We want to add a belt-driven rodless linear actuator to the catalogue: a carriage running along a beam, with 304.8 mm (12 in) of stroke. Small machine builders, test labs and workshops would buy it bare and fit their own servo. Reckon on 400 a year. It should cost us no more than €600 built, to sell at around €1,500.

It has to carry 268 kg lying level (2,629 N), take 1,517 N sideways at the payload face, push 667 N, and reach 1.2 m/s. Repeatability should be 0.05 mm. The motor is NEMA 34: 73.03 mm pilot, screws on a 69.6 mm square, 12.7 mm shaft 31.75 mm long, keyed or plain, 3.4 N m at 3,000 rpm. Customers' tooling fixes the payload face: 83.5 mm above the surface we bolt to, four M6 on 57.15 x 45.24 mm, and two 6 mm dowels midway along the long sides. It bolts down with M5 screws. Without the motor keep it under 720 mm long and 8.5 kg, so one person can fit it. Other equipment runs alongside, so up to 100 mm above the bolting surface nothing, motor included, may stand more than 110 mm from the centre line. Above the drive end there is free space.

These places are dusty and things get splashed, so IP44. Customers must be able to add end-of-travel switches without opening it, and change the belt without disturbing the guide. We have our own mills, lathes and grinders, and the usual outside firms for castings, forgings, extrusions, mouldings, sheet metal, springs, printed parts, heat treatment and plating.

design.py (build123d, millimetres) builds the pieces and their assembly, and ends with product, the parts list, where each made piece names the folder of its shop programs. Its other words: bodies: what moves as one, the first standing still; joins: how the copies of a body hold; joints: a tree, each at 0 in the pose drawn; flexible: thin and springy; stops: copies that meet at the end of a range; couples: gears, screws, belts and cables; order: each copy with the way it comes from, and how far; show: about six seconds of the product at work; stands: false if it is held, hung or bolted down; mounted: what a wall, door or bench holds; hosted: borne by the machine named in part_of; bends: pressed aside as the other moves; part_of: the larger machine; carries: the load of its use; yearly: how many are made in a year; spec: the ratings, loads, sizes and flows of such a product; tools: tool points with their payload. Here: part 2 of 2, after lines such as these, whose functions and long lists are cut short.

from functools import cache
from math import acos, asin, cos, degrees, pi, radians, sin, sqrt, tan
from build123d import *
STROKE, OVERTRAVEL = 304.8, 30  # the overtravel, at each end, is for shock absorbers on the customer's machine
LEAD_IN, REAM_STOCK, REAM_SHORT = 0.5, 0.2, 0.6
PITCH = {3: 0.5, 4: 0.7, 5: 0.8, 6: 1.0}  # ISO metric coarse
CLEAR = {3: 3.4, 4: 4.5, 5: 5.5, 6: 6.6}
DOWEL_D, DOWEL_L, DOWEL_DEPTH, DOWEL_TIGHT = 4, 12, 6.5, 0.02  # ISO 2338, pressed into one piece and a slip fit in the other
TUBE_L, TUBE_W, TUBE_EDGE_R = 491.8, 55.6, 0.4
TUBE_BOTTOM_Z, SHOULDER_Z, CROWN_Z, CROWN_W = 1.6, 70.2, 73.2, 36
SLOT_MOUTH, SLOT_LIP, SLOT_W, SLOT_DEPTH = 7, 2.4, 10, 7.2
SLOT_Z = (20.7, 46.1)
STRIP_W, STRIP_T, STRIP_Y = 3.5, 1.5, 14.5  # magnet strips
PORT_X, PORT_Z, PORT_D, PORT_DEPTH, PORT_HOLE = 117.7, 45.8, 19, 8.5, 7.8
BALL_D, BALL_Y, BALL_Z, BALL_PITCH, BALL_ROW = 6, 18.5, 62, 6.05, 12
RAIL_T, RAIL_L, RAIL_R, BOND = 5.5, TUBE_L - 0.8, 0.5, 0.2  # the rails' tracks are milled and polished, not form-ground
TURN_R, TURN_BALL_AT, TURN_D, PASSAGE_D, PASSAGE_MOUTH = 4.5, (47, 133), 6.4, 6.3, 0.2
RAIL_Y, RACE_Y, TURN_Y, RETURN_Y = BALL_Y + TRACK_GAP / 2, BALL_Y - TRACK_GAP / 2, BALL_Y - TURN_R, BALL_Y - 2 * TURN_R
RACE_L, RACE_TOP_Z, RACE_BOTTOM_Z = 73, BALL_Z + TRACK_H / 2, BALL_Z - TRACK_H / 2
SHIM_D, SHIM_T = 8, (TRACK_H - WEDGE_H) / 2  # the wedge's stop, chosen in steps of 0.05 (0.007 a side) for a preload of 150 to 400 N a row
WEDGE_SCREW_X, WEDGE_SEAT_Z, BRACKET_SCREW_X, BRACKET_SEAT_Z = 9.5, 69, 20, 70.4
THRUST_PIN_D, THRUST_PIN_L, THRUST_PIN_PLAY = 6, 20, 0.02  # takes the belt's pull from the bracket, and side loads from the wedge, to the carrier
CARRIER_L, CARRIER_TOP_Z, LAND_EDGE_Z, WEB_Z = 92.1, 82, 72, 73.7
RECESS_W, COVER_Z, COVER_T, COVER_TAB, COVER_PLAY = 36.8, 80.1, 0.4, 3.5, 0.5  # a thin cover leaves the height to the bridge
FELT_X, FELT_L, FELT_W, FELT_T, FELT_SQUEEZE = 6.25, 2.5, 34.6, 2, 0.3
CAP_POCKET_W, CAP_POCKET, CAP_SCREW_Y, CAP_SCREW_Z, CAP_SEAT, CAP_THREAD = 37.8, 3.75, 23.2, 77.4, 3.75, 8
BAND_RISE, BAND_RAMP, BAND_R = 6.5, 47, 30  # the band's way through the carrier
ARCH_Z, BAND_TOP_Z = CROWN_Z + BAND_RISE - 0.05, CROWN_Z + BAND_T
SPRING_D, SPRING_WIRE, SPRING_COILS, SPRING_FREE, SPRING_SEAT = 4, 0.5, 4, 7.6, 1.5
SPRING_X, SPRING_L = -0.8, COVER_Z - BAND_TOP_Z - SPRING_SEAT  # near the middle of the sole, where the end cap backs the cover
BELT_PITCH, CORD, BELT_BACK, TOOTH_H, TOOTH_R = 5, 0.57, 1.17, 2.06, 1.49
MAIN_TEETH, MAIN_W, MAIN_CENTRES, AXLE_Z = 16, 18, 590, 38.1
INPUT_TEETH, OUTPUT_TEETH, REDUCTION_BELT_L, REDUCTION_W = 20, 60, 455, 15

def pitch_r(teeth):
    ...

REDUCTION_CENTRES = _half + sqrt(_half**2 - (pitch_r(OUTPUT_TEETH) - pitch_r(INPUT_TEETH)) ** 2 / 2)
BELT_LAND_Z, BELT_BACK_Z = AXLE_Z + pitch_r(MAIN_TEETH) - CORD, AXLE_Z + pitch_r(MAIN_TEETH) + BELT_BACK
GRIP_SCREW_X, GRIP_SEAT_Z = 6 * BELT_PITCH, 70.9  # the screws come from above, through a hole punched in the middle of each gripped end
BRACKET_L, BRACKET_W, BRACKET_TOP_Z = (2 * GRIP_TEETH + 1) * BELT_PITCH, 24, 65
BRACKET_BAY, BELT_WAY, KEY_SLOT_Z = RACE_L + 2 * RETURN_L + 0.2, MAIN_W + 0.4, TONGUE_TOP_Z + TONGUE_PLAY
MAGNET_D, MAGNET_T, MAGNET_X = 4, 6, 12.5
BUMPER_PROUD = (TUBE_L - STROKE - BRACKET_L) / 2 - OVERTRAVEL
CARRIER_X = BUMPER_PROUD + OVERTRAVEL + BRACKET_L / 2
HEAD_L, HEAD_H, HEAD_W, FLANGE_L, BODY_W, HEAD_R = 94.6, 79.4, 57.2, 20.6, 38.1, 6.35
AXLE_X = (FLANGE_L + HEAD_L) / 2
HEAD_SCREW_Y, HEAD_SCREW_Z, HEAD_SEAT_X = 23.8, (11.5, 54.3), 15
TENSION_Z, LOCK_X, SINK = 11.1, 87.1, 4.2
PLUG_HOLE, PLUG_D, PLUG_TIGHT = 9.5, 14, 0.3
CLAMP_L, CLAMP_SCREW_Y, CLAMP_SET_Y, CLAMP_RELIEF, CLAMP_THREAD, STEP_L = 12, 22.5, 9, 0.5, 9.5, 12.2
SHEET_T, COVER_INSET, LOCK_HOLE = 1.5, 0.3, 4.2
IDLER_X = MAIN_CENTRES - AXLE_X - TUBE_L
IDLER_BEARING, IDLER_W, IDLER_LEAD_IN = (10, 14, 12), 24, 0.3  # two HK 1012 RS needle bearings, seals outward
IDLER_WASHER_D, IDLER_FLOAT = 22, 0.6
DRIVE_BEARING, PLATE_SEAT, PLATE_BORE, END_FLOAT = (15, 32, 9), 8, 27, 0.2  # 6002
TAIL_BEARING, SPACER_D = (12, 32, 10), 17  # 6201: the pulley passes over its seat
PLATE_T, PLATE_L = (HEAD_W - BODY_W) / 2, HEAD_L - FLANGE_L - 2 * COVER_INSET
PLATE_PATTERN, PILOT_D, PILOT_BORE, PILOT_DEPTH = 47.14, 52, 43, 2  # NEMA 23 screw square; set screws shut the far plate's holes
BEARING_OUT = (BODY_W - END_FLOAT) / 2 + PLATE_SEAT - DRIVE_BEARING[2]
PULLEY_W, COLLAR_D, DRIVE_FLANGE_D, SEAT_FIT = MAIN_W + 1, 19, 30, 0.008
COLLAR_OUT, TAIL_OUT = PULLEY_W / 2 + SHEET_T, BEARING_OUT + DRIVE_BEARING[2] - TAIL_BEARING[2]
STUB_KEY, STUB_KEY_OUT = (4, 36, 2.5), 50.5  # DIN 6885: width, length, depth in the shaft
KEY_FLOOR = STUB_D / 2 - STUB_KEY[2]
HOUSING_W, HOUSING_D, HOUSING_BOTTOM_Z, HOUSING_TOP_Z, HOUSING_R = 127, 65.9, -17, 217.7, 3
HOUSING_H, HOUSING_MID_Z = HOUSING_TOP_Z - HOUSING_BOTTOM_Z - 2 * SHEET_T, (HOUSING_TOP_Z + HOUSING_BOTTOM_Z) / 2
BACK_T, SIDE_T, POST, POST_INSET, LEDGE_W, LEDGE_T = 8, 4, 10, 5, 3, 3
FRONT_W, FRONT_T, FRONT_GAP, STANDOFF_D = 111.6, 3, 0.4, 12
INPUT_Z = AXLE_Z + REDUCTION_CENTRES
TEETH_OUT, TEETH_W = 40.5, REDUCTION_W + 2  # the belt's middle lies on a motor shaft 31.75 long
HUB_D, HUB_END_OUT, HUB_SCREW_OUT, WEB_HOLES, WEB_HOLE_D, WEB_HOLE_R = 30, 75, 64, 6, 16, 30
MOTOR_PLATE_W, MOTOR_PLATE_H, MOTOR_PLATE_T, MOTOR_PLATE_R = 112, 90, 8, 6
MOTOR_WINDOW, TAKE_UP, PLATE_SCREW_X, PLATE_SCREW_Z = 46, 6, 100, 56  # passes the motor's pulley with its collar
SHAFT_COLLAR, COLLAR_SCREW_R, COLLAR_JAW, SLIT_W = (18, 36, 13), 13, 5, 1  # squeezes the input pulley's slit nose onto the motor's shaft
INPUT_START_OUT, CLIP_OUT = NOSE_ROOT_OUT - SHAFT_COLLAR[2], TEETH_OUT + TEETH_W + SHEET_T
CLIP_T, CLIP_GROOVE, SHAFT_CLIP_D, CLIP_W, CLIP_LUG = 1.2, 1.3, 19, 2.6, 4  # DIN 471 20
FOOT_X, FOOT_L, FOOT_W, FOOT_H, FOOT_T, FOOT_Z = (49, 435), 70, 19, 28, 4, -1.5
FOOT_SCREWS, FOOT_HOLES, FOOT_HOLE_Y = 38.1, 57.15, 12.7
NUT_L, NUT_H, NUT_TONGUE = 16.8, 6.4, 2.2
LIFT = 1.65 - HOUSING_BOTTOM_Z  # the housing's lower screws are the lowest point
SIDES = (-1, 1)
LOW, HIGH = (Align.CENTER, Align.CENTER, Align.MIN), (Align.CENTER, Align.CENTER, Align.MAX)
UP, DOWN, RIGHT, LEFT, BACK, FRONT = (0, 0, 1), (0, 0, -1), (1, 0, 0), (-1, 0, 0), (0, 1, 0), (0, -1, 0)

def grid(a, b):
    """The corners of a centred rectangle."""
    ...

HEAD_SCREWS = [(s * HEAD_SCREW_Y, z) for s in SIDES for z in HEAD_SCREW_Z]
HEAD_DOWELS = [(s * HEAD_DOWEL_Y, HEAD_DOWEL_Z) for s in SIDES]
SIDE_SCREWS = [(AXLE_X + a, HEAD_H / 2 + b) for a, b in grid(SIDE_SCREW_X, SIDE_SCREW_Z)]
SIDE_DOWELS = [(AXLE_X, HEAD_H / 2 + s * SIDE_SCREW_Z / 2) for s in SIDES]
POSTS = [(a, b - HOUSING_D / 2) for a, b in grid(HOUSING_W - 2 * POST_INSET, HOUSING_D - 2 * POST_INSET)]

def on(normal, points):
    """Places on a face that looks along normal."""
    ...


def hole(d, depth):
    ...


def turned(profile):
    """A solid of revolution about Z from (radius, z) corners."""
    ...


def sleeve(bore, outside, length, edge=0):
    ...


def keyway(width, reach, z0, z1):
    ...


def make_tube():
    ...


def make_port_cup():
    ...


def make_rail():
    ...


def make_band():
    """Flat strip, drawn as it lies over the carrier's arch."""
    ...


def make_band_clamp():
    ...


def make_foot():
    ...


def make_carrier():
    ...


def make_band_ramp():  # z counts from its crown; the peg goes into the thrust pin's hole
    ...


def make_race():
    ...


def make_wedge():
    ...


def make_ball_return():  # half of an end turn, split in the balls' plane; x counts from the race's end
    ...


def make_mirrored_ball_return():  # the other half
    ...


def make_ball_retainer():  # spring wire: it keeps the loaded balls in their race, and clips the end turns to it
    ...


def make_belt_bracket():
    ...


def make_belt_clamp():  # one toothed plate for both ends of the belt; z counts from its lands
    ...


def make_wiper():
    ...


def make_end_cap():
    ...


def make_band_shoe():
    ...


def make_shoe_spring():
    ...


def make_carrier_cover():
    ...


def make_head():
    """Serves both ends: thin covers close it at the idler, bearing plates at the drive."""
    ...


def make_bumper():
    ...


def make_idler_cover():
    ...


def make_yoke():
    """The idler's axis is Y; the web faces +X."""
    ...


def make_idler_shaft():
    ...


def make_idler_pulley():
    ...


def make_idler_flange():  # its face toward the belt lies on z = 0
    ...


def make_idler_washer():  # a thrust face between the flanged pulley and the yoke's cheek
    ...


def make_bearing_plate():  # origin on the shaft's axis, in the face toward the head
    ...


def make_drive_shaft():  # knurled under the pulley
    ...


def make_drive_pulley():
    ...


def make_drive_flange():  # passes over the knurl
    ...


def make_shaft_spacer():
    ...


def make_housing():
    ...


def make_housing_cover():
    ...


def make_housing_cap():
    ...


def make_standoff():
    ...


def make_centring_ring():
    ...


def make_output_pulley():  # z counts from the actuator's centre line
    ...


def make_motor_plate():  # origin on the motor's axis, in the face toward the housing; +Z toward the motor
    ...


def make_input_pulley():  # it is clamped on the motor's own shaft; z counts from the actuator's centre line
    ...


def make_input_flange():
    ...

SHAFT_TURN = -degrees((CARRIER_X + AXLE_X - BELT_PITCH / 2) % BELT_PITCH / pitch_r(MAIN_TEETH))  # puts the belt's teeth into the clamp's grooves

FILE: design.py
def make_belt(teeth_1, teeth_2, centres, width):
    """An HTD 5M belt round a pulley at the origin and one on +X."""
    r1, r2 = pitch_r(teeth_1), pitch_r(teeth_2)
    wrap = pi - acos((r1 - r2) / centres)
    span = sqrt(centres**2 - (r1 - r2) ** 2)
    half = r1 * wrap + span + r2 * (pi - wrap)

    def along(s, off):
        """The point s along the pitch line and off outside it, with the angle of its normal."""
        way, s = (1, s) if s <= half else (-1, 2 * half - s)
        run = min(max(s - r1 * wrap, 0), span) / span
        a = pi - min(s / r1, wrap) - max(s - r1 * wrap - span, 0) / r2
        r = r1 + (r2 - r1) * run + off
        return (centres * run + r * cos(a), way * r * sin(a)), way * degrees(a)

    count = round(2 * half / BELT_PITCH)
    first = BELT_PITCH / 2 - radians(SHAFT_TURN) * r1
    joints = [r1 * wrap, r1 * wrap + span, 2 * half - r1 * wrap - span, 2 * half - r1 * wrap]
    with BuildPart() as belt:
        with BuildSketch():
            for off, mode in ((BELT_BACK, Mode.ADD), (-CORD, Mode.SUBTRACT)):
                a, b, c, d = (along(s, off)[0] for s in joints)
                with BuildLine():
                    Line(b, a)
                    ThreePointArc(a, along(0, off)[0], d)
                    Line(d, c)
                    ThreePointArc(c, along(half, off)[0], b)
                make_face(mode=mode)
            spots = [along((first + k * 2 * half / count) % (2 * half), -CORD - TOOTH_H + TOOTH_R + 0.3) for k in range(count)]
            with Locations(*[Location(point, angle) for point, angle in spots]):
                SlotCenterToCenter(0.6, 2 * TOOTH_R)
        extrude(amount=width / 2, both=True)
    return belt.part


def make_main_belt():
    """An open length, one tooth short of the loop; each end is punched for its clamp screw."""
    with BuildPart() as belt:
        add(make_belt(MAIN_TEETH, MAIN_TEETH, MAIN_CENTRES, MAIN_W))
        middle, back = CARRIER_X + AXLE_X, BELT_BACK_Z - AXLE_Z
        with Locations((middle, back)):
            Box(BELT_PITCH, back, MAIN_W, mode=Mode.SUBTRACT)
        with on(BACK, [(middle + s * GRIP_SCREW_X, back, 0) for s in SIDES]):
            hole(CLEAR[4], back)
    return belt.part


def socketed(body, top, across, depth):
    with BuildPart() as screw:
        add(body)
        with BuildSketch(Plane.XY.offset(top)):
            RegularPolygon(across / 2, 6, major_radius=False)
        extrude(amount=-depth, mode=Mode.SUBTRACT)
    return screw.part


def shank(d, length, top=0):
    return [(0, -length), (0.38 * d, -length), (d / 2, 0.12 * d - length), (d / 2, top)]


@cache
def cap_screw(d, length):  # ISO 4762
    r = {4: 7, 5: 8.5, 6: 10}[d] / 2
    return socketed(turned(shank(d, length) + [(r, 0), (r, 0.9 * d), (0.9 * r, d), (0, d)]), d, d - 1, 0.55 * d)


@cache
def button_screw(d, length):  # ISO 7380
    r, across = {3: (2.85, 2), 4: (3.8, 2.5), 5: (4.75, 3), 6: (5.25, 4)}[d]
    high = 0.55 * d
    with BuildPart() as body:
        with BuildSketch(Plane.XZ):
            with BuildLine():
                Polyline((0.48 * r, high), (0, high), *shank(d, length), (r, 0), (r, 0.15 * high))
                RadiusArc((r, 0.15 * high), (0.48 * r, high), -1.3 * r)
            make_face()
        revolve(axis=Axis.Z)
    return socketed(body.part, high, across, 0.65 * high)


@cache
def set_screw(d, length):  # ISO 4026
    return socketed(turned(shank(d, length) + [(0, 0)]), 0, d / 2, 0.39 * length)


def bearing(bore, outside, width, share=0.32):
    """A sealed bearing as its inner and its outer part; balls, needles and seals aren't drawn"""
    split, r = (bore + share * (outside - bore)) / 2, outside / 2
    outer = turned([(split + 0.3, 0), (r - 0.3, 0), (r, 0.3), (r, width - 0.3), (r - 0.3, width), (split + 0.3, width)])
    return sleeve(bore, 2 * split, width), outer


def make_dowel(d=DOWEL_D, length=DOWEL_L):  # ISO 2338
    with BuildPart() as dowel:
        Cylinder(d / 2, length, align=LOW)
        chamfer(dowel.edges().filter_by(GeomType.CIRCLE), 0.4)
    return dowel.part


def make_key(width, length, _):  # DIN 6885 A, lying on x = 0
    with BuildPart() as key:
        with BuildSketch(Plane((0, 0, 0), UP, RIGHT)):
            SlotOverall(length, width)
        extrude(amount=width)
    return key.part


def make_circlip():  # DIN 471, with its lugs
    r, gap = SHAFT_CLIP_D / 2, 1.5
    with BuildPart() as clip:
        with BuildSketch():
            Circle(r + CLIP_LUG)
            Rectangle(2 * r, 2 * (gap + CLIP_LUG), align=(Align.MIN, Align.CENTER), mode=Mode.INTERSECT)
            with Locations((-CLIP_W / 4, 0)):
                Circle(r + 0.75 * CLIP_W)
            Circle(r, mode=Mode.SUBTRACT)
            Rectangle(2 * r, 2 * gap, align=(Align.MIN, Align.CENTER), mode=Mode.SUBTRACT)
            with Locations(*[(r + CLIP_LUG / 2 - 0.5, s * (gap + CLIP_LUG / 2)) for s in SIDES]):
                Circle(1, mode=Mode.SUBTRACT)
        extrude(amount=CLIP_T)
    return clip.part


def make_shaft_collar():  # slit along +X; its screw comes from +Y
    bore, outside, width = SHAFT_COLLAR
    with BuildPart() as collar:
        add(sleeve(bore, outside, width, 0.3))
        keyway(2 * SLIT_W, outside, 0, width)
        with on(BACK, [(COLLAR_SCREW_R, outside / 2, width / 2)]):
            hole(5, outside)
            hole(CLEAR[5], outside / 2)
            hole(9, outside / 2 - COLLAR_JAW)
    return collar.part


def make_slot_nut():  # its shoulders lie on z = 0
    with BuildPart() as nut:
        Box(NUT_L, SLOT_W - 0.4, NUT_H - NUT_TONGUE, align=HIGH)
        chamfer(nut.edges().filter_by(Axis.X), 0.15)
        Box(NUT_L, SLOT_MOUTH - 0.4, NUT_TONGUE, align=LOW)
        with Locations((0, 0, NUT_TONGUE)):
            hole(5, NUT_H)
    return nut.part


def make_plug(bore, head, length):
    r, high = (bore + PLUG_TIGHT) / 2, 1.5
    return turned([(0, -length), (r - LEAD_IN, -length), (r, LEAD_IN - length), (r, 0), (head / 2, 0), (head / 2, high / 2), (head / 2 - 1, high), (0, high)])


def make_magnet_strip():
    with BuildPart() as strip:
        Box(RAIL_L, STRIP_W, STRIP_T, align=LOW)
        fillet(strip.edges().filter_by(Axis.X), TUBE_EDGE_R)
    return strip.part


def make_magnet():
    with BuildPart() as magnet:
        Cylinder(MAGNET_D / 2, MAGNET_T, align=LOW)
        chamfer(magnet.edges().filter_by(GeomType.CIRCLE), 0.2)
    return magnet.part


if __name__ == "__main__":

    def at(x, y, z, normal=UP):
        """A place whose Z looks along normal; its X stays along the stroke where it can."""
        return Plane((x, y, z), BACK if normal[0] else RIGHT, normal).location

    base = Pos(0, 0, LIFT)
    turns = [Rot(0, 0, 180), Rot(0, 0, 0)]  # the drive's end, then the idler's
    slide = base * Pos(CARRIER_X, 0, 0)
    ends = [slide * turn for turn in turns]
    heads = drive_head, idler_head = [base * turns[0], base * Pos(TUBE_L, 0, 0)]
    axle = base * at(-AXLE_X, 0, AXLE_Z, FRONT)
    shaft = axle * Rot(0, 0, SHAFT_TURN - 90)
    idler = idler_head * at(IDLER_X, 0, AXLE_Z, FRONT)
    motor = base * at(-AXLE_X, 0, INPUT_Z, FRONT) * Rot(0, 0, 90 + 180 / INPUT_TEETH + SHAFT_TURN * OUTPUT_TEETH / INPUT_TEETH)
    box = base * Pos(-AXLE_X, -HEAD_W / 2, 0)
    feet = [base * Pos(x, 0, 0) * turn * Pos(0, -TUBE_W / 2, 0) for turn in reversed(turns) for x in FOOT_X]
    plates = [drive_head * at(AXLE_X, 0, AXLE_Z, FRONT) * Rot(0, angle, 0) * Pos(0, 0, BODY_W / 2) for angle in (180, 0)]
    flips = [Rot(0, 0, 0), Rot(180, 0, 0)]

    row = [(k - (BALL_ROW - 1) / 2) * BALL_PITCH for k in range(BALL_ROW)]
    bend = [(s * (RACE_L / 2 + TURN_R * sin(radians(a))), TURN_Y + TURN_R * cos(radians(a))) for s in SIDES for a in TURN_BALL_AT]
    circuit = [(x, RETURN_Y) for x in row] + bend + [(x, BALL_Y) for x in row]

    head, band_clamp, bumper, idler_cover, plate = make_head(), make_band_clamp(), make_bumper(), make_idler_cover(), make_bearing_plate()
    rail, race, retainer, end_cap, wiper = make_rail(), make_race(), make_ball_retainer(), make_end_cap(), make_wiper()
    ball_return, mirrored_return, shim = make_ball_return(), make_mirrored_ball_return(), sleeve(4.1, SHIM_D, SHIM_T)
    shoe, spring, foot, housing_cap, idler_washer = make_band_shoe(), make_shoe_spring(), make_foot(), make_housing_cap(), make_idler_washer()
    drive_flange, idler_flange, input_flange = make_drive_flange(), make_idler_flange(), make_input_flange()
    ball, dowel, nut, strip, magnet, washer = Sphere(BALL_D / 2), make_dowel(), make_slot_nut(), make_magnet_strip(), make_magnet(), sleeve(5.3, 10, 1)
    end_plug, blanking_plug = make_plug(PLUG_HOLE, PLUG_D, 6), make_plug(CLEAR[4], 7, 4)
    drive_rings, tail_rings, idler_rings = bearing(*DRIVE_BEARING), bearing(*TAIL_BEARING), bearing(*IDLER_BEARING, share=0.6)
    drive_seat, tail_seat = shaft * Pos(0, 0, BEARING_OUT), shaft * flips[1] * Pos(0, 0, TAIL_OUT)
    idler_seats = [idler * flip * Pos(0, 0, IDLER_W / 2 - IDLER_BEARING[2]) for flip in flips]
    race_ends = [end * Pos(0, 0, BALL_Z) * Rot(0, angle, 0) * Pos(RACE_L / 2, 0, 0) for end in ends for angle in (0, 180)]
    port = base * at(PORT_X, PORT_DEPTH - TUBE_W / 2, PORT_Z, FRONT)
    motor_screws = [box * at(a, MOTOR_PLATE_T, INPUT_Z + b, BACK) for a, b in grid(PLATE_SCREW_X, PLATE_SCREW_Z)]
    front = box * at(0, -HOUSING_D, HOUSING_MID_Z, FRONT)

    assembly = Compound(children=[
        base * make_tube(),  # Tube-1
        port * make_port_cup(),  # Port cup-1
        port * button_screw(4, 6),  # Port plug-1
        *[base * Pos(TUBE_L / 2, 0, BALL_Z) * turn * Pos(0, RAIL_Y, 0) * rail for turn in turns],  # Rail
        *[base * Pos(TUBE_L / 2, s * STRIP_Y, CROWN_Z - STRIP_T - BOND / 2) * strip for s in SIDES],  # Magnet strip
        slide * Pos(0, 0, CROWN_Z) * make_band(),  # Sealing band-1
        *[place * Pos(0, 0, FOOT_Z) * foot for place in feet],  # Foot
        *[place * at(s * FOOT_SCREWS / 2, SLOT_LIP, SLOT_Z[0], FRONT) * nut for place in feet for s in SIDES],  # Slot nut
        *[place * at(s * FOOT_SCREWS / 2, -FOOT_T, SLOT_Z[0], FRONT) * cap_screw(5, 10) for place in feet for s in SIDES],  # Foot screw
        slide * make_carrier(),  # Carrier-1
        *[end * Pos(0, 0, BALL_Z) * race for end in ends],  # Race
        *[end * Pos(x, y, BALL_Z) * ball for end in ends for x, y in circuit],  # Ball
        slide * Pos(0, 0, BALL_Z) * make_wedge(),  # Wedge-1
        *[end * Pos(WEDGE_SCREW_X, 0, WEDGE_SEAT_Z) * cap_screw(4, 10) for end in ends],  # Wedge screw
        *[end * Pos(WEDGE_SCREW_X, 0, RACE_TOP_Z - SHIM_T) * shim for end in ends],  # Wedge shim
        *[place * ball_return for place in race_ends],  # Ball return
        *[place * mirrored_return for place in race_ends],  # Mirrored ball return
        *[end * Pos(0, 0, BALL_Z) * retainer for end in ends],  # Ball retainer
        slide * make_belt_bracket(),  # Belt bracket-1
        *[end * Pos(BRACKET_SCREW_X, 0, BRACKET_SEAT_Z) * button_screw(5, 18) for end in ends],  # Bracket screw
        slide * Pos(0, 0, KEY_SLOT_Z) * make_dowel(THRUST_PIN_D, THRUST_PIN_L),  # Thrust pin-1
        slide * Pos(0, 0, BELT_LAND_Z) * make_belt_clamp(),  # Belt clamp-1
        *[slide * at(MAGNET_X, s * (BRACKET_W / 2 - MAGNET_T), PORT_Z, (0, s, 0)) * magnet for s in SIDES],  # Switch magnet
        *[end * Pos(GRIP_SCREW_X, 0, GRIP_SEAT_Z) * button_screw(4, 30) for end in ends],  # Belt clamp screw
        slide * Pos(0, 0, ARCH_Z) * make_band_ramp(),  # Band ramp-1
        *[end * Pos(BAND_RAMP, 0, BAND_TOP_Z) * shoe for end in ends],  # Band shoe
        *[end * Pos(BAND_RAMP + SPRING_X, 0, BAND_TOP_Z + SPRING_SEAT) * spring for end in ends],  # Shoe spring
        slide * Pos(0, 0, COVER_Z) * make_carrier_cover(),  # Carrier cover-1
        *[end * Pos(CARRIER_L / 2, 0, 0) * end_cap for end in ends],  # End cap
        *[end * Pos(CARRIER_L / 2 + FELT_X, 0, BAND_TOP_Z) * wiper for end in ends],  # Wiper
        *[end * at(CARRIER_L / 2 + CAP_SEAT, s * CAP_SCREW_Y, CAP_SCREW_Z, RIGHT) * button_screw(3, 10) for end in ends for s in SIDES],  # End cap screw
        *[place * head for place in heads],  # Head
        *[place * at(-DOWEL_L / 2, y, z, RIGHT) * dowel for place in heads for y, z in HEAD_DOWELS],  # Head dowel
        *[place * at(HEAD_SEAT_X, y, z, RIGHT) * cap_screw(4, 25) for place in heads for y, z in HEAD_SCREWS],  # Head screw
        *[place * at(-BUMPER_PROUD, 0, BALL_Z, RIGHT) * bumper for place in heads],  # Bumper
        *[place * at(HEAD_L, 0, AXLE_Z, RIGHT) * end_plug for place in heads],  # End plug
        *[drive_head * at(HEAD_L - SINK, 0, AXLE_Z + s * TENSION_Z, RIGHT) * blanking_plug for s in SIDES],  # Blanking plug
        *[place * Pos(CLAMP_L / 2, 0, CROWN_Z) * band_clamp for place in heads],  # Band clamp
        *[place * Pos(CLAMP_L / 2, s * CLAMP_SCREW_Y, HEAD_H - SINK) * cap_screw(4, 10) for place in heads for s in SIDES],  # Band clamp screw
        *[place * Pos(CLAMP_L / 2, s * CLAMP_SET_Y, BAND_TOP_Z + 5) * set_screw(4, 5) for place in heads for s in SIDES],  # Band set screw
        idler_head * Pos(IDLER_X, 0, AXLE_Z) * make_yoke(),  # Yoke-1
        idler * make_idler_shaft(),  # Idler shaft-1
        idler * Rot(0, 0, SHAFT_TURN) * make_idler_pulley(),  # Idler pulley-1
        *[idler * flip * Pos(0, 0, PULLEY_W / 2) * idler_flange for flip in flips],  # Idler flange
        *[place * idler_rings[0] for place in idler_seats],  # Idler bearing cage
        *[place * idler_rings[1] for place in idler_seats],  # Idler bearing cup
        *[idler * flip * Pos(0, 0, (IDLER_W + IDLER_FLOAT) / 2) * idler_washer for flip in flips],  # Idler washer
        *[idler_head * at(HEAD_L - SINK, 0, AXLE_Z + s * TENSION_Z, RIGHT) * cap_screw(4, 25) for s in SIDES],  # Tension screw
        *[idler_head * at(LOCK_X, out * (2 + 8), AXLE_Z + s * TENSION_Z, (0, out, 0)) * set_screw(4, 8) for out in SIDES for s in SIDES],  # Lock screw
        *[idler_head * at(0, y, 0, FRONT) * idler_cover for y in (-BODY_W / 2, BODY_W / 2 + SHEET_T)],  # Idler cover
        *[idler_head * at(x, s * (BODY_W / 2 + SHEET_T), z, (0, s, 0)) * button_screw(4, 10) for s in SIDES for x, z in SIDE_SCREWS],  # Idler cover screw
        axle * make_main_belt(),  # Main belt-1
        shaft * make_drive_shaft(),  # Drive shaft-1
        shaft * make_drive_pulley(),  # Drive pulley-1
        *[shaft * flip * Pos(0, 0, PULLEY_W / 2) * drive_flange for flip in flips],  # Drive flange
        shaft * Pos(0, 0, -TAIL_OUT) * make_shaft_spacer(),  # Shaft spacer-1
        drive_seat * drive_rings[0],  # Drive bearing inner-1
        drive_seat * drive_rings[1],  # Drive bearing outer-1
        tail_seat * tail_rings[0],  # Tail bearing inner-1
        tail_seat * tail_rings[1],  # Tail bearing outer-1
        *[place * plate for place in plates],  # Bearing plate
        *[place * Pos(0, z - AXLE_Z, -DOWEL_L / 2) * dowel for place in plates for _, z in SIDE_DOWELS],  # Plate dowel
        *[place * Pos(x - AXLE_X, z - AXLE_Z, PLATE_T - SINK) * cap_screw(4, 16) for place in plates for x, z in SIDE_SCREWS],  # Plate screw
        *[plates[1] * Pos(a, b, 8) * set_screw(5, 8) for a, b in grid(PLATE_PATTERN, PLATE_PATTERN)],  # Blanking screw
        axle * Pos(0, 0, HEAD_W / 2 - PILOT_DEPTH) * make_centring_ring(),  # Centring ring-1
        box * make_housing(),  # Housing-1
        *[box * at(a, -BACK_T, AXLE_Z + b, FRONT) * button_screw(5, 16) for a, b in grid(PLATE_PATTERN, PLATE_PATTERN)],  # Housing screw
        shaft * make_output_pulley(),  # Output pulley-1
        shaft * Pos(KEY_FLOOR, 0, STUB_KEY_OUT) * make_key(*STUB_KEY),  # Stub key-1
        shaft * at(KEY_FLOOR + STUB_KEY[0] + 6, 0, HUB_SCREW_OUT, RIGHT) * set_screw(4, 6),  # Hub set screw-1
        box * at(0, 0, INPUT_Z, BACK) * make_motor_plate(),  # Motor plate-1

        *[place * washer for place in motor_screws],  # Motor plate washer
        *[place * Pos(0, 0, 1) * cap_screw(5, 16) for place in motor_screws],  # Motor plate screw
        motor * make_input_pulley(),  # Input pulley-1
        *[motor * Pos(0, 0, z) * input_flange for z in (TEETH_OUT - SHEET_T, TEETH_OUT + TEETH_W)],  # Input flange
        motor * Pos(0, 0, INPUT_START_OUT) * make_shaft_collar(),  # Shaft collar-1
        motor * at(COLLAR_SCREW_R, COLLAR_JAW, INPUT_START_OUT + SHAFT_COLLAR[2] / 2, BACK) * cap_screw(5, 14),  # Collar screw-1
        motor * Pos(0, 0, CLIP_OUT) * make_circlip(),  # Shaft circlip-1
        axle * Pos(0, 0, TEETH_OUT + TEETH_W / 2) * Rot(0, 0, 90) * make_belt(OUTPUT_TEETH, INPUT_TEETH, REDUCTION_CENTRES, REDUCTION_W),  # Reduction belt-1
        box * at(0, -BACK_T, HOUSING_MID_Z, FRONT) * make_standoff(),  # Standoff-1
        box * at(0, 0, HOUSING_MID_Z, BACK) * cap_screw(6, 20),  # Standoff screw-1
        front * Pos(0, 0, -FRONT_T) * make_housing_cover(),  # Housing cover-1
        front * sleeve(6.4, 12, 1.6),  # Cover washer-1
        front * Pos(0, 0, 1.6) * button_screw(6, 16),  # Cover screw-1
        *[box * Pos(0, 0, z) * housing_cap for z in (HOUSING_BOTTOM_Z, HOUSING_TOP_Z - SHEET_T)],  # Housing cap
        *[box * at(x, y, z, way) * button_screw(3, 8) for z, way in ((HOUSING_BOTTOM_Z, DOWN), (HOUSING_TOP_Z, UP)) for x, y in POSTS],  # Housing cap screw
    ])


def made(name, material, finish, **more):
    return {name: {"folder": name.lower().replace(" ", "_"), "material": material, "finish": finish, **more}}


def copies(name, first, last=None):
    """Copies 1 to first, or first to last."""
    return [f"{name}-{k}" for k in (range(first, last + 1) if last else range(1, first + 1))]


def put(what, way=None, travel=30, **more):
    return {"put": [what] if isinstance(what, str) else what, **({"from": list(way), "travel": travel} if way else {}), **more}


EXTRUDED, MACHINED, SHEET, TURNING = "aluminium 6063-T6", "aluminium 6061-T6", "aluminium 5052-H32", "free-cutting steel 11SMnPb30"
BLACK, DARK = "#1b1c1a anodised aluminium", "#35302a anodised aluminium"
CIRCUIT = 2 * (BALL_ROW + len(TURN_BALL_AT))
RATIO = OUTPUT_TEETH / INPUT_TEETH
FEED = MAIN_TEETH * BELT_PITCH / 360  # mm a degree of the drive shaft
RUN = [-OVERTRAVEL, STROKE + OVERTRAVEL]  # from bumper to bumper
KEY_WAY = (sin(radians(SHAFT_TURN)), 0, -cos(radians(SHAFT_TURN)))
COLLAR_TURN = radians(180 / INPUT_TEETH + SHAFT_TURN * RATIO)
COLLAR_WAY = (-cos(COLLAR_TURN), 0, -sin(COLLAR_TURN))
PAYLOAD_FACE = [CARRIER_X, 0, LIFT + CARRIER_TOP_Z]
SCREWS = {  # all go in with medium threadlocker, but for the port plug, and the tension screws, which the lock screws hold
    "Foot screw": "ISO4762 M5x10", "Wedge screw": "ISO4762 M4x10", "Port plug": "ISO7380 M4x6", "Bracket screw": "ISO7380 M5x18",
    "Belt clamp screw": "ISO7380 M4x30", "End cap screw": "ISO7380 M3x10", "Head screw": "ISO4762 M4x25", "Band clamp screw": "ISO4762 M4x10",
    "Band set screw": "ISO4026 M4x5", "Tension screw": "ISO4762 M4x25", "Lock screw": "ISO4026 M4x8", "Idler cover screw": "ISO7380 M4x10",
    "Plate screw": "ISO4762 M4x16", "Blanking screw": "ISO4026 M5x8", "Housing screw": "ISO7380 M5x16", "Hub set screw": "ISO4026 M4x6",
    "Motor plate screw": "ISO4762 M5x16", "Collar screw": "ISO4762 M5x14", "Standoff screw": "ISO4762 M6x20", "Cover screw": "ISO7380 M6x16",
    "Housing cap screw": "ISO7380 M3x8",
}
BRIGHT = ("Foot screw", "Idler cover screw", "Cover screw")


def race_steps(k, out):
    """Race k with its balls, end turns and retainer: a unit that spills nothing. Its track looks along out."""
    balls = copies("Ball", (k - 1) * CIRCUIT + 1, k * CIRCUIT)
    passage, turning, loaded = balls[:BALL_ROW], balls[BALL_ROW:-BALL_ROW], balls[-BALL_ROW:]
    ends = [(2 * k - 1, turning[2:], UP, (out[1], 0, 0)), (2 * k, turning[:2], DOWN, (-out[1], 0, 0))]
    return [
        *[{"group": f"end turn {n}", "steps": [put(f"Mirrored ball return-{n}"), *[put(ball, top) for ball in pair], put(f"Ball return-{n}", top)]}
          for n, pair, top, _ in ends],
        {"group": f"race {k}", "steps": [
            put(f"Race-{k}"), *[put(ball, ends[0][3], 80) for ball in passage], *[put(f"@end turn {n}", way) for n, _, _, way in ends],
            put(loaded[::2], out), put(loaded[1::2], out), put(f"Ball retainer-{k}", out)]}]


# The axis is sold bare: motor, brake, encoder, switches and their cables are the customer's, so it has no drives and no electrics.
product = {
    "name": "Belt-driven rodless linear actuator, size 10, 304.8 stroke, with 3:1 reduction",
    "yearly": 400,
    "part_of": "servo-driven machine, whose 34-frame motor carries the input pulley on its shaft",
    "pieces": {
        **made("Tube", EXTRUDED, BLACK), **made("Port cup", MACHINED, "aluminium"), **made("Rail", "bearing steel 100Cr6", "steel"),
        **made("Sealing band", "stainless spring steel 301", "stainless steel", flexible=True), **made("Band clamp", MACHINED, DARK),
        **made("Foot", EXTRUDED, BLACK), **made("Carrier", MACHINED, BLACK), **made("Race", "bearing steel 100Cr6", "steel"),
        **made("Wedge", "steel C45", "blackened steel"), **made("Ball return", "acetal (POM)", "white plastic"),
        **made("Mirrored ball return", "acetal (POM)", "white plastic"), **made("Ball retainer", "stainless spring steel 301", "stainless steel", flexible=True),
        **made("Band ramp", "acetal (POM)", "white plastic"), **made("Wiper", "felt", "dark grey felt"),
        **made("Belt bracket", MACHINED, BLACK), **made("Belt clamp", MACHINED, BLACK),
        **made("Band shoe", "acetal (POM)", "white plastic"), **made("Shoe spring", "stainless steel 304", "stainless steel"),
        **made("Carrier cover", "stainless spring steel 301", "#35302a blackened steel"),
        **made("End cap", "acetal (POM)", "black plastic"), **made("Head", MACHINED, DARK),
        **made("Bumper", "TPU", "black rubber"), **made("Idler cover", "steel DC01", "#cdc29f nickel"), **made("Yoke", "structural steel S355", "zinc steel"),
        **made("Idler shaft", "bearing steel 100Cr6", "steel"), **made("Idler pulley", MACHINED, "aluminium"),
        **made("Idler flange", MACHINED, "aluminium"), **made("Idler washer", "acetal (POM)", "white plastic"),
        **made("Bearing plate", MACHINED, DARK), **made("Drive shaft", "alloy steel 42CrMo4", "steel"),
        **made("Drive pulley", MACHINED, "aluminium"), **made("Drive flange", "stainless steel 304", "stainless steel"),
        **made("Shaft spacer", TURNING, "blackened steel"), **made("Centring ring", MACHINED, "aluminium"), **made("Housing", EXTRUDED, BLACK),
        **made("Housing cover", SHEET, BLACK), **made("Housing cap", SHEET, BLACK), **made("Standoff", TURNING, "zinc steel"),
        **made("Output pulley", MACHINED, "aluminium"), **made("Motor plate", MACHINED, BLACK), **made("Input pulley", MACHINED, "aluminium"),
        **made("Input flange", "stainless steel 304", "stainless steel"),
        **{name: {"bought": size, "finish": "zinc steel" if name in BRIGHT else "blackened steel"} for name, size in SCREWS.items()},
        **{f"{name} bearing {ring}": {"bought": f"BEARING {size}"} for name, size in (("Drive", 6002), ("Tail", 6201)) for ring in ("inner", "outer")},  # 2RS
        **{f"Idler bearing {part}": {"bought": "drawn cup needle bearing HK 1012 RS, 10x14x12", "material": "steel", "finish": "steel", "grams": 2.4} for part in ("cage", "cup")},
        "Ball": {"bought": f"BALL {BALL_D}"}, "Switch magnet": {"bought": f"MAGNET {MAGNET_D}x{MAGNET_T}"},
        "Head dowel": {"bought": "ISO2338 4x12"}, "Plate dowel": {"bought": "ISO2338 4x12"}, "Thrust pin": {"bought": "ISO2338 6x20"},
        "Motor plate washer": {"bought": "ISO7089 M5"}, "Cover washer": {"bought": "ISO7089 M6"},
        "Main belt": {"bought": "toothed belt HTD 5M, 18 wide, polyurethane with steel cords, open length 1255", "material": "TPU", "finish": "black rubber", "grams": 88},
        "Reduction belt": {"bought": "toothed belt HTD 455-5M-15", "material": "rubber CR", "finish": "black rubber", "grams": 26},
        "Magnet strip": {"bought": "flexible ferrite magnet strip 3.5 x 1.5", "material": "rubber", "finish": "black rubber", "grams": 9},
        "Slot nut": {"bought": "T-slot nut M5, 16.8 long", "material": "steel", "finish": "zinc steel", "grams": 6,
                     "threads": [{"male": False, "d": 5, "pitch": PITCH[5], "from": [0, 0, NUT_TONGUE], "to": [0, 0, NUT_TONGUE - NUT_H]}]},
        "Wedge shim": {"bought": "shim ring 4 x 8, 1.5 thick or as gauged", "material": "steel", "finish": "steel", "grams": 0.4},
        "Shaft collar": {"bought": "one-piece clamp collar 18 x 36 x 13, M5", "material": "steel", "finish": "blackened steel", "grams": 70,
                         "threads": [{"male": False, "d": 5, "pitch": PITCH[5], "from": [COLLAR_SCREW_R, -SLIT_W, SHAFT_COLLAR[2] / 2],
                                      "to": [COLLAR_SCREW_R, -12, SHAFT_COLLAR[2] / 2]}]},
        "Stub key": {"bought": "parallel key DIN 6885 A 4x4x36", "material": "steel", "finish": "steel", "grams": 4.4},
        "Shaft circlip": {"bought": "circlip DIN 471 20x1.2", "material": "spring steel", "finish": "blackened steel", "grams": 1.3, "flexible": True},
        "End plug": {"bought": "hole plug 9.5", "material": "TPE", "finish": "black plastic", "grams": 0.6},
        "Blanking plug": {"bought": "hole plug 4.5", "material": "TPE", "finish": "black plastic", "grams": 0.1},
    },
    "bodies": {
        "frame": ["Tube-1"],
        "carrier": ["Carrier-1", "Wedge-1", "Belt bracket-1", "Belt clamp-1", "Thrust pin-1", "Band ramp-1", "Carrier cover-1", *copies("Ball", 2 * CIRCUIT),
                    *[c for name in ("Ball return", "Mirrored ball return", "End cap screw") for c in copies(name, 4)],
                    *[c for name in ("Race", "Ball retainer", "Wedge shim", "Wedge screw", "Bracket screw", "Belt clamp screw", "Switch magnet",
                                     "Band shoe", "Shoe spring", "End cap", "Wiper") for c in copies(name, 2)]],
        "drive shaft": ["Drive shaft-1", "Drive pulley-1", "Shaft spacer-1", "Output pulley-1", "Stub key-1", "Hub set screw-1",
                        "Drive bearing inner-1", "Tail bearing inner-1", *copies("Drive flange", 2)],
        "idler": ["Idler pulley-1", *copies("Idler flange", 2), *copies("Idler bearing cup", 2)],
        "input": ["Input pulley-1", "Shaft collar-1", "Collar screw-1", "Shaft circlip-1", *copies("Input flange", 2)],
    },
    "joins": [
        ["Port cup-1", "Tube-1", "glue"], ["Thrust pin-1", "Carrier-1", "press"], ["Idler shaft-1", "Yoke-1", "press"],
        *[[copy, "Drive shaft-1", "press"] for copy in ("Drive pulley-1", "Drive bearing inner-1", "Tail bearing inner-1")],
        ["Shaft collar-1", "Input pulley-1", "clamp"], ["Shaft circlip-1", "Input pulley-1", "snap"],
        *[join for k in (1, 2) for join in (
            [f"Rail-{k}", "Tube-1", "glue"], [f"Magnet strip-{k}", "Tube-1", "glue"], [f"Switch magnet-{k}", "Belt clamp-1", "glue"],
            [f"Bumper-{k}", f"Head-{k}", "glue"], [f"End plug-{k}", f"Head-{k}", "press"], [f"Blanking plug-{k}", "Head-1", "press"],
            [f"Idler bearing cup-{k}", "Idler pulley-1", "press"], [f"Idler flange-{k}", "Idler pulley-1", "glue"])],
        *[[dowel, "Tube-1", "press"] for dowel in copies("Head dowel", 4)],
        *[[dowel, "Head-1", "press"] for dowel in copies("Plate dowel", 4)],
    ],
    "joints": [
        {"name": "motor input", "type": "hinge", "on": "frame", "moves": "input", "at": [-AXLE_X, -TEETH_OUT, LIFT + INPUT_Z], "axis": BACK,
         "range": [x / FEED * RATIO for x in RUN], "hosted": True},  # shaft and bearings are the motor's
        {"name": "drive shaft", "type": "hinge", "on": "frame", "moves": "drive shaft", "at": [-AXLE_X, 0, LIFT + AXLE_Z], "axis": BACK},
        {"name": "idler", "type": "hinge", "on": "frame", "moves": "idler", "at": [TUBE_L + IDLER_X, 0, LIFT + AXLE_Z], "axis": BACK},
        {"name": "stroke", "type": "slide", "on": "frame", "moves": "carrier", "at": [CARRIER_X, 0, LIFT + BALL_Z], "axis": RIGHT, "range": RUN},
    ],
    "stops": [{"joint": "stroke", "at": RUN[0], "between": ["Belt bracket-1", "Bumper-1"]}, {"joint": "stroke", "at": RUN[1], "between": ["Belt bracket-1", "Bumper-2"]}],
    "couples": [
        {"follows": "drive shaft", "drive": "motor input", "ratio": 1 / RATIO, "between": ["Output pulley-1", "Input pulley-1"], "belt": "Reduction belt-1"},
        {"follows": "idler", "drive": "drive shaft", "ratio": 1, "between": ["Idler pulley-1", "Drive pulley-1"], "belt": "Main belt-1"},
        {"follows": "stroke", "drive": "drive shaft", "ratio": FEED, "between": ["Belt clamp-1", "Drive pulley-1"], "belt": "Main belt-1"},
    ],
    # The ramp lifts the band through the carrier and its caps, the shoes lay it down and the wipers bear on it
    "bends": [["Sealing band-1", copy] for copy in ("Band ramp-1", "Carrier-1", *copies("Band shoe", 2), *copies("End cap", 2), *copies("Wiper", 2))],
    "order": [
        put("Tube-1"), put("Port cup-1", FRONT), put("Port plug-1", FRONT), put(copies("Magnet strip", 2), UP),
        # Each rail goes down through the slot and sideways onto its adhesive; a spreader holds both against their seats while it cures
        *[put(f"Rail-{k}", path=[[0, -s * RAIL_Y, 0], [0, 0, 30]]) for k, s in enumerate(SIDES, 1)],
        put(copies("Slot nut", 1, 2) + copies("Slot nut", 5, 6), LEFT, 90), put(copies("Slot nut", 3, 4) + copies("Slot nut", 7, 8), RIGHT, 90),
        *race_steps(1, FRONT), *race_steps(2, BACK),
        # The shims are chosen from the gauge of this tube's rails; the wedge is drawn tight on them (2.5 N m), then the bracket clamps the races (5 N m)
        {"group": "carrier", "steps": [
            put("Carrier-1"), put("Thrust pin-1", DOWN), put("@race 1", DOWN), put("@race 2", DOWN), put(copies("Wedge shim", 2), DOWN),
            put("Wedge-1", DOWN), put(copies("Wedge screw", 2), UP), put("Belt bracket-1", DOWN), put(copies("Bracket screw", 2), UP)]},
        put(copies("Head dowel", 2), LEFT), put(copies("Head dowel", 3, 4), RIGHT),
        {"group": "idler head", "steps": [put("Head-2"), put("Bumper-2", LEFT)]},
        put("@idler head", RIGHT), put(copies("Head screw", 5, 8), RIGHT, 110),
        {"group": "idler pulley", "steps": [
            put("Idler pulley-1"), put(["Idler bearing cage-1", "Idler bearing cup-1"], FRONT), put(["Idler bearing cage-2", "Idler bearing cup-2"], BACK),
            put("Idler flange-1", FRONT), put("Idler flange-2", BACK)]},
        {"group": "yoke", "steps": [put("Yoke-1"), put("@idler pulley", LEFT, 40), put(copies("Idler washer", 2), LEFT), put("Idler shaft-1", FRONT, 45)]},
        put("@yoke", FRONT, 55), put(copies("Tension screw", 2), RIGHT),
        # The clamp lies on the chamber's floor while the belt's ends are laid in its teeth through the slot. The carrier rolls in over it, and two
        # screws draw it up from above; so a belt is changed with the carrier on its rails and both heads on
        {"group": "belt clamp", "steps": [put("Belt clamp-1"), put("Switch magnet-1", FRONT), put("Switch magnet-2", BACK)]},
        put("@belt clamp", LEFT, 160), put("Main belt-1", in_place="threaded"),
        put("@carrier", LEFT, 160, aside={copy: [0, 0, -3] for copy in ("Belt clamp-1", *copies("Switch magnet", 2))}), put(copies("Belt clamp screw", 2), UP),
        put("Band ramp-1", UP), put("Sealing band-1", UP), put(copies("Band shoe", 2), UP), put(copies("Shoe spring", 2), UP), put("Carrier cover-1", UP),
        *[{"group": f"end cap {k}", "steps": [put(f"End cap-{k}"), put(f"Wiper-{k}", DOWN)]} for k in (1, 2)],
        put("@end cap 1", LEFT), put("@end cap 2", RIGHT), put(copies("End cap screw", 2), LEFT), put(copies("End cap screw", 3, 4), RIGHT),
        {"group": "drive head", "steps": [put("Head-1"), put("Bumper-1", RIGHT)]},
        put("@drive head", LEFT, 85), put(copies("Head screw", 4), LEFT, 110),
        put(copies("Band clamp", 2), UP), put(copies("Band clamp screw", 4), UP), put(copies("Band set screw", 4), UP),
        {"group": "drive shaft", "steps": [
            put("Drive shaft-1"), put("Drive flange-1", BACK, 45), put("Drive pulley-1", BACK, 45),
            put(["Drive bearing inner-1", "Drive bearing outer-1"], FRONT, 65), put("Stub key-1", KEY_WAY)]},
        put(copies("Plate dowel", 2), FRONT), put(copies("Plate dowel", 3, 4), BACK),
        # Heads, bearing plates, idler covers, housing and housing caps go on a bead of silicone; at the idler covers it runs between the pocket and the lock screws' holes
        put("@drive shaft", FRONT, 70), put("Bearing plate-1", FRONT, 65), put(copies("Plate screw", 4), FRONT),
        put("Drive flange-2", BACK), put("Shaft spacer-1", BACK), put(["Tail bearing inner-1", "Tail bearing outer-1"], BACK),
        put("Bearing plate-2", BACK), put(copies("Plate screw", 5, 8), BACK), put(copies("Blanking screw", 4), BACK), put(copies("Lock screw", 2), FRONT), put(copies("Lock screw", 3, 4), BACK),
        put("Idler cover-1", FRONT), put(copies("Idler cover screw", 4), FRONT), put("Idler cover-2", BACK), put(copies("Idler cover screw", 5, 8), BACK),
        put(["End plug-1", *copies("Blanking plug", 2)], LEFT), put("End plug-2", RIGHT),
        put("Centring ring-1", FRONT, 55), put("Housing-1", FRONT, 55), put(copies("Housing screw", 4), FRONT, 80),
        put("Output pulley-1", FRONT, 70), put("Hub set screw-1", KEY_WAY, 50),
        put("Motor plate-1", BACK), put(copies("Motor plate washer", 4), BACK), put(copies("Motor plate screw", 4), BACK),
        # The input pulley is clamped on the motor's shaft at the bench, and comes in with it; sliding the plate tensions the belt
        {"group": "input pulley", "steps": [put("Input pulley-1"), put("Input flange-1", BACK), put("Shaft collar-1", BACK), put("Collar screw-1", COLLAR_WAY)]},
        put("@input pulley", BACK, 60), put("Reduction belt-1", FRONT, 60), put("Input flange-2", FRONT), put("Shaft circlip-1", FRONT),
        put("Standoff-1", FRONT, 60), put("Standoff screw-1", BACK), put("Housing cover-1", FRONT), put("Cover washer-1", FRONT), put("Cover screw-1", FRONT),
        put("Housing cap-1", DOWN), put(copies("Housing cap screw", 4), DOWN), put("Housing cap-2", UP), put(copies("Housing cap screw", 5, 8), UP),
        put(copies("Foot", 2), FRONT), put(copies("Foot screw", 4), FRONT), put(copies("Foot", 3, 4), BACK), put(copies("Foot screw", 5, 8), BACK),
    ],
    "show": [{"move": {"motor input": STROKE / FEED * RATIO}, "seconds": 2}, {"move": {"motor input": 0.4 * STROKE / FEED * RATIO}, "seconds": 1.3},
             {"move": {"motor input": 0.8 * STROKE / FEED * RATIO}, "seconds": 1}, {"move": {"motor input": 0}, "seconds": 1.7}],
    "tools": [{"on": "Carrier-1", "at": PAYLOAD_FACE, "payload_kg": 268}],  # the guide's limit, lying level; upright, the 667 N of thrust is the limit
    "carries": [{"on": ["Carrier-1"], "newtons": 2629}],
    "stands": False,
    "mounted": copies("Foot", 4),
    "spec": {
        "grams": 7900,
        "mates": [["Motor plate-1", "NEMA 34"]],
        "loads": [{"on": "Carrier-1", "newtons": 1517, "way": BACK, "at": PAYLOAD_FACE}, {"joint": "drive shaft", "newton_metres": 8.5}],
        # No motor is fitted: "rated" is what the customer's must give, (8.5 + 1.06 N m) / 3 / 0.95
        "work": [{"drive": "motor input", "by": "motor", "out": "stroke", "travel": STROKE, "newtons": 667, "rated": 3400}],
    },
}
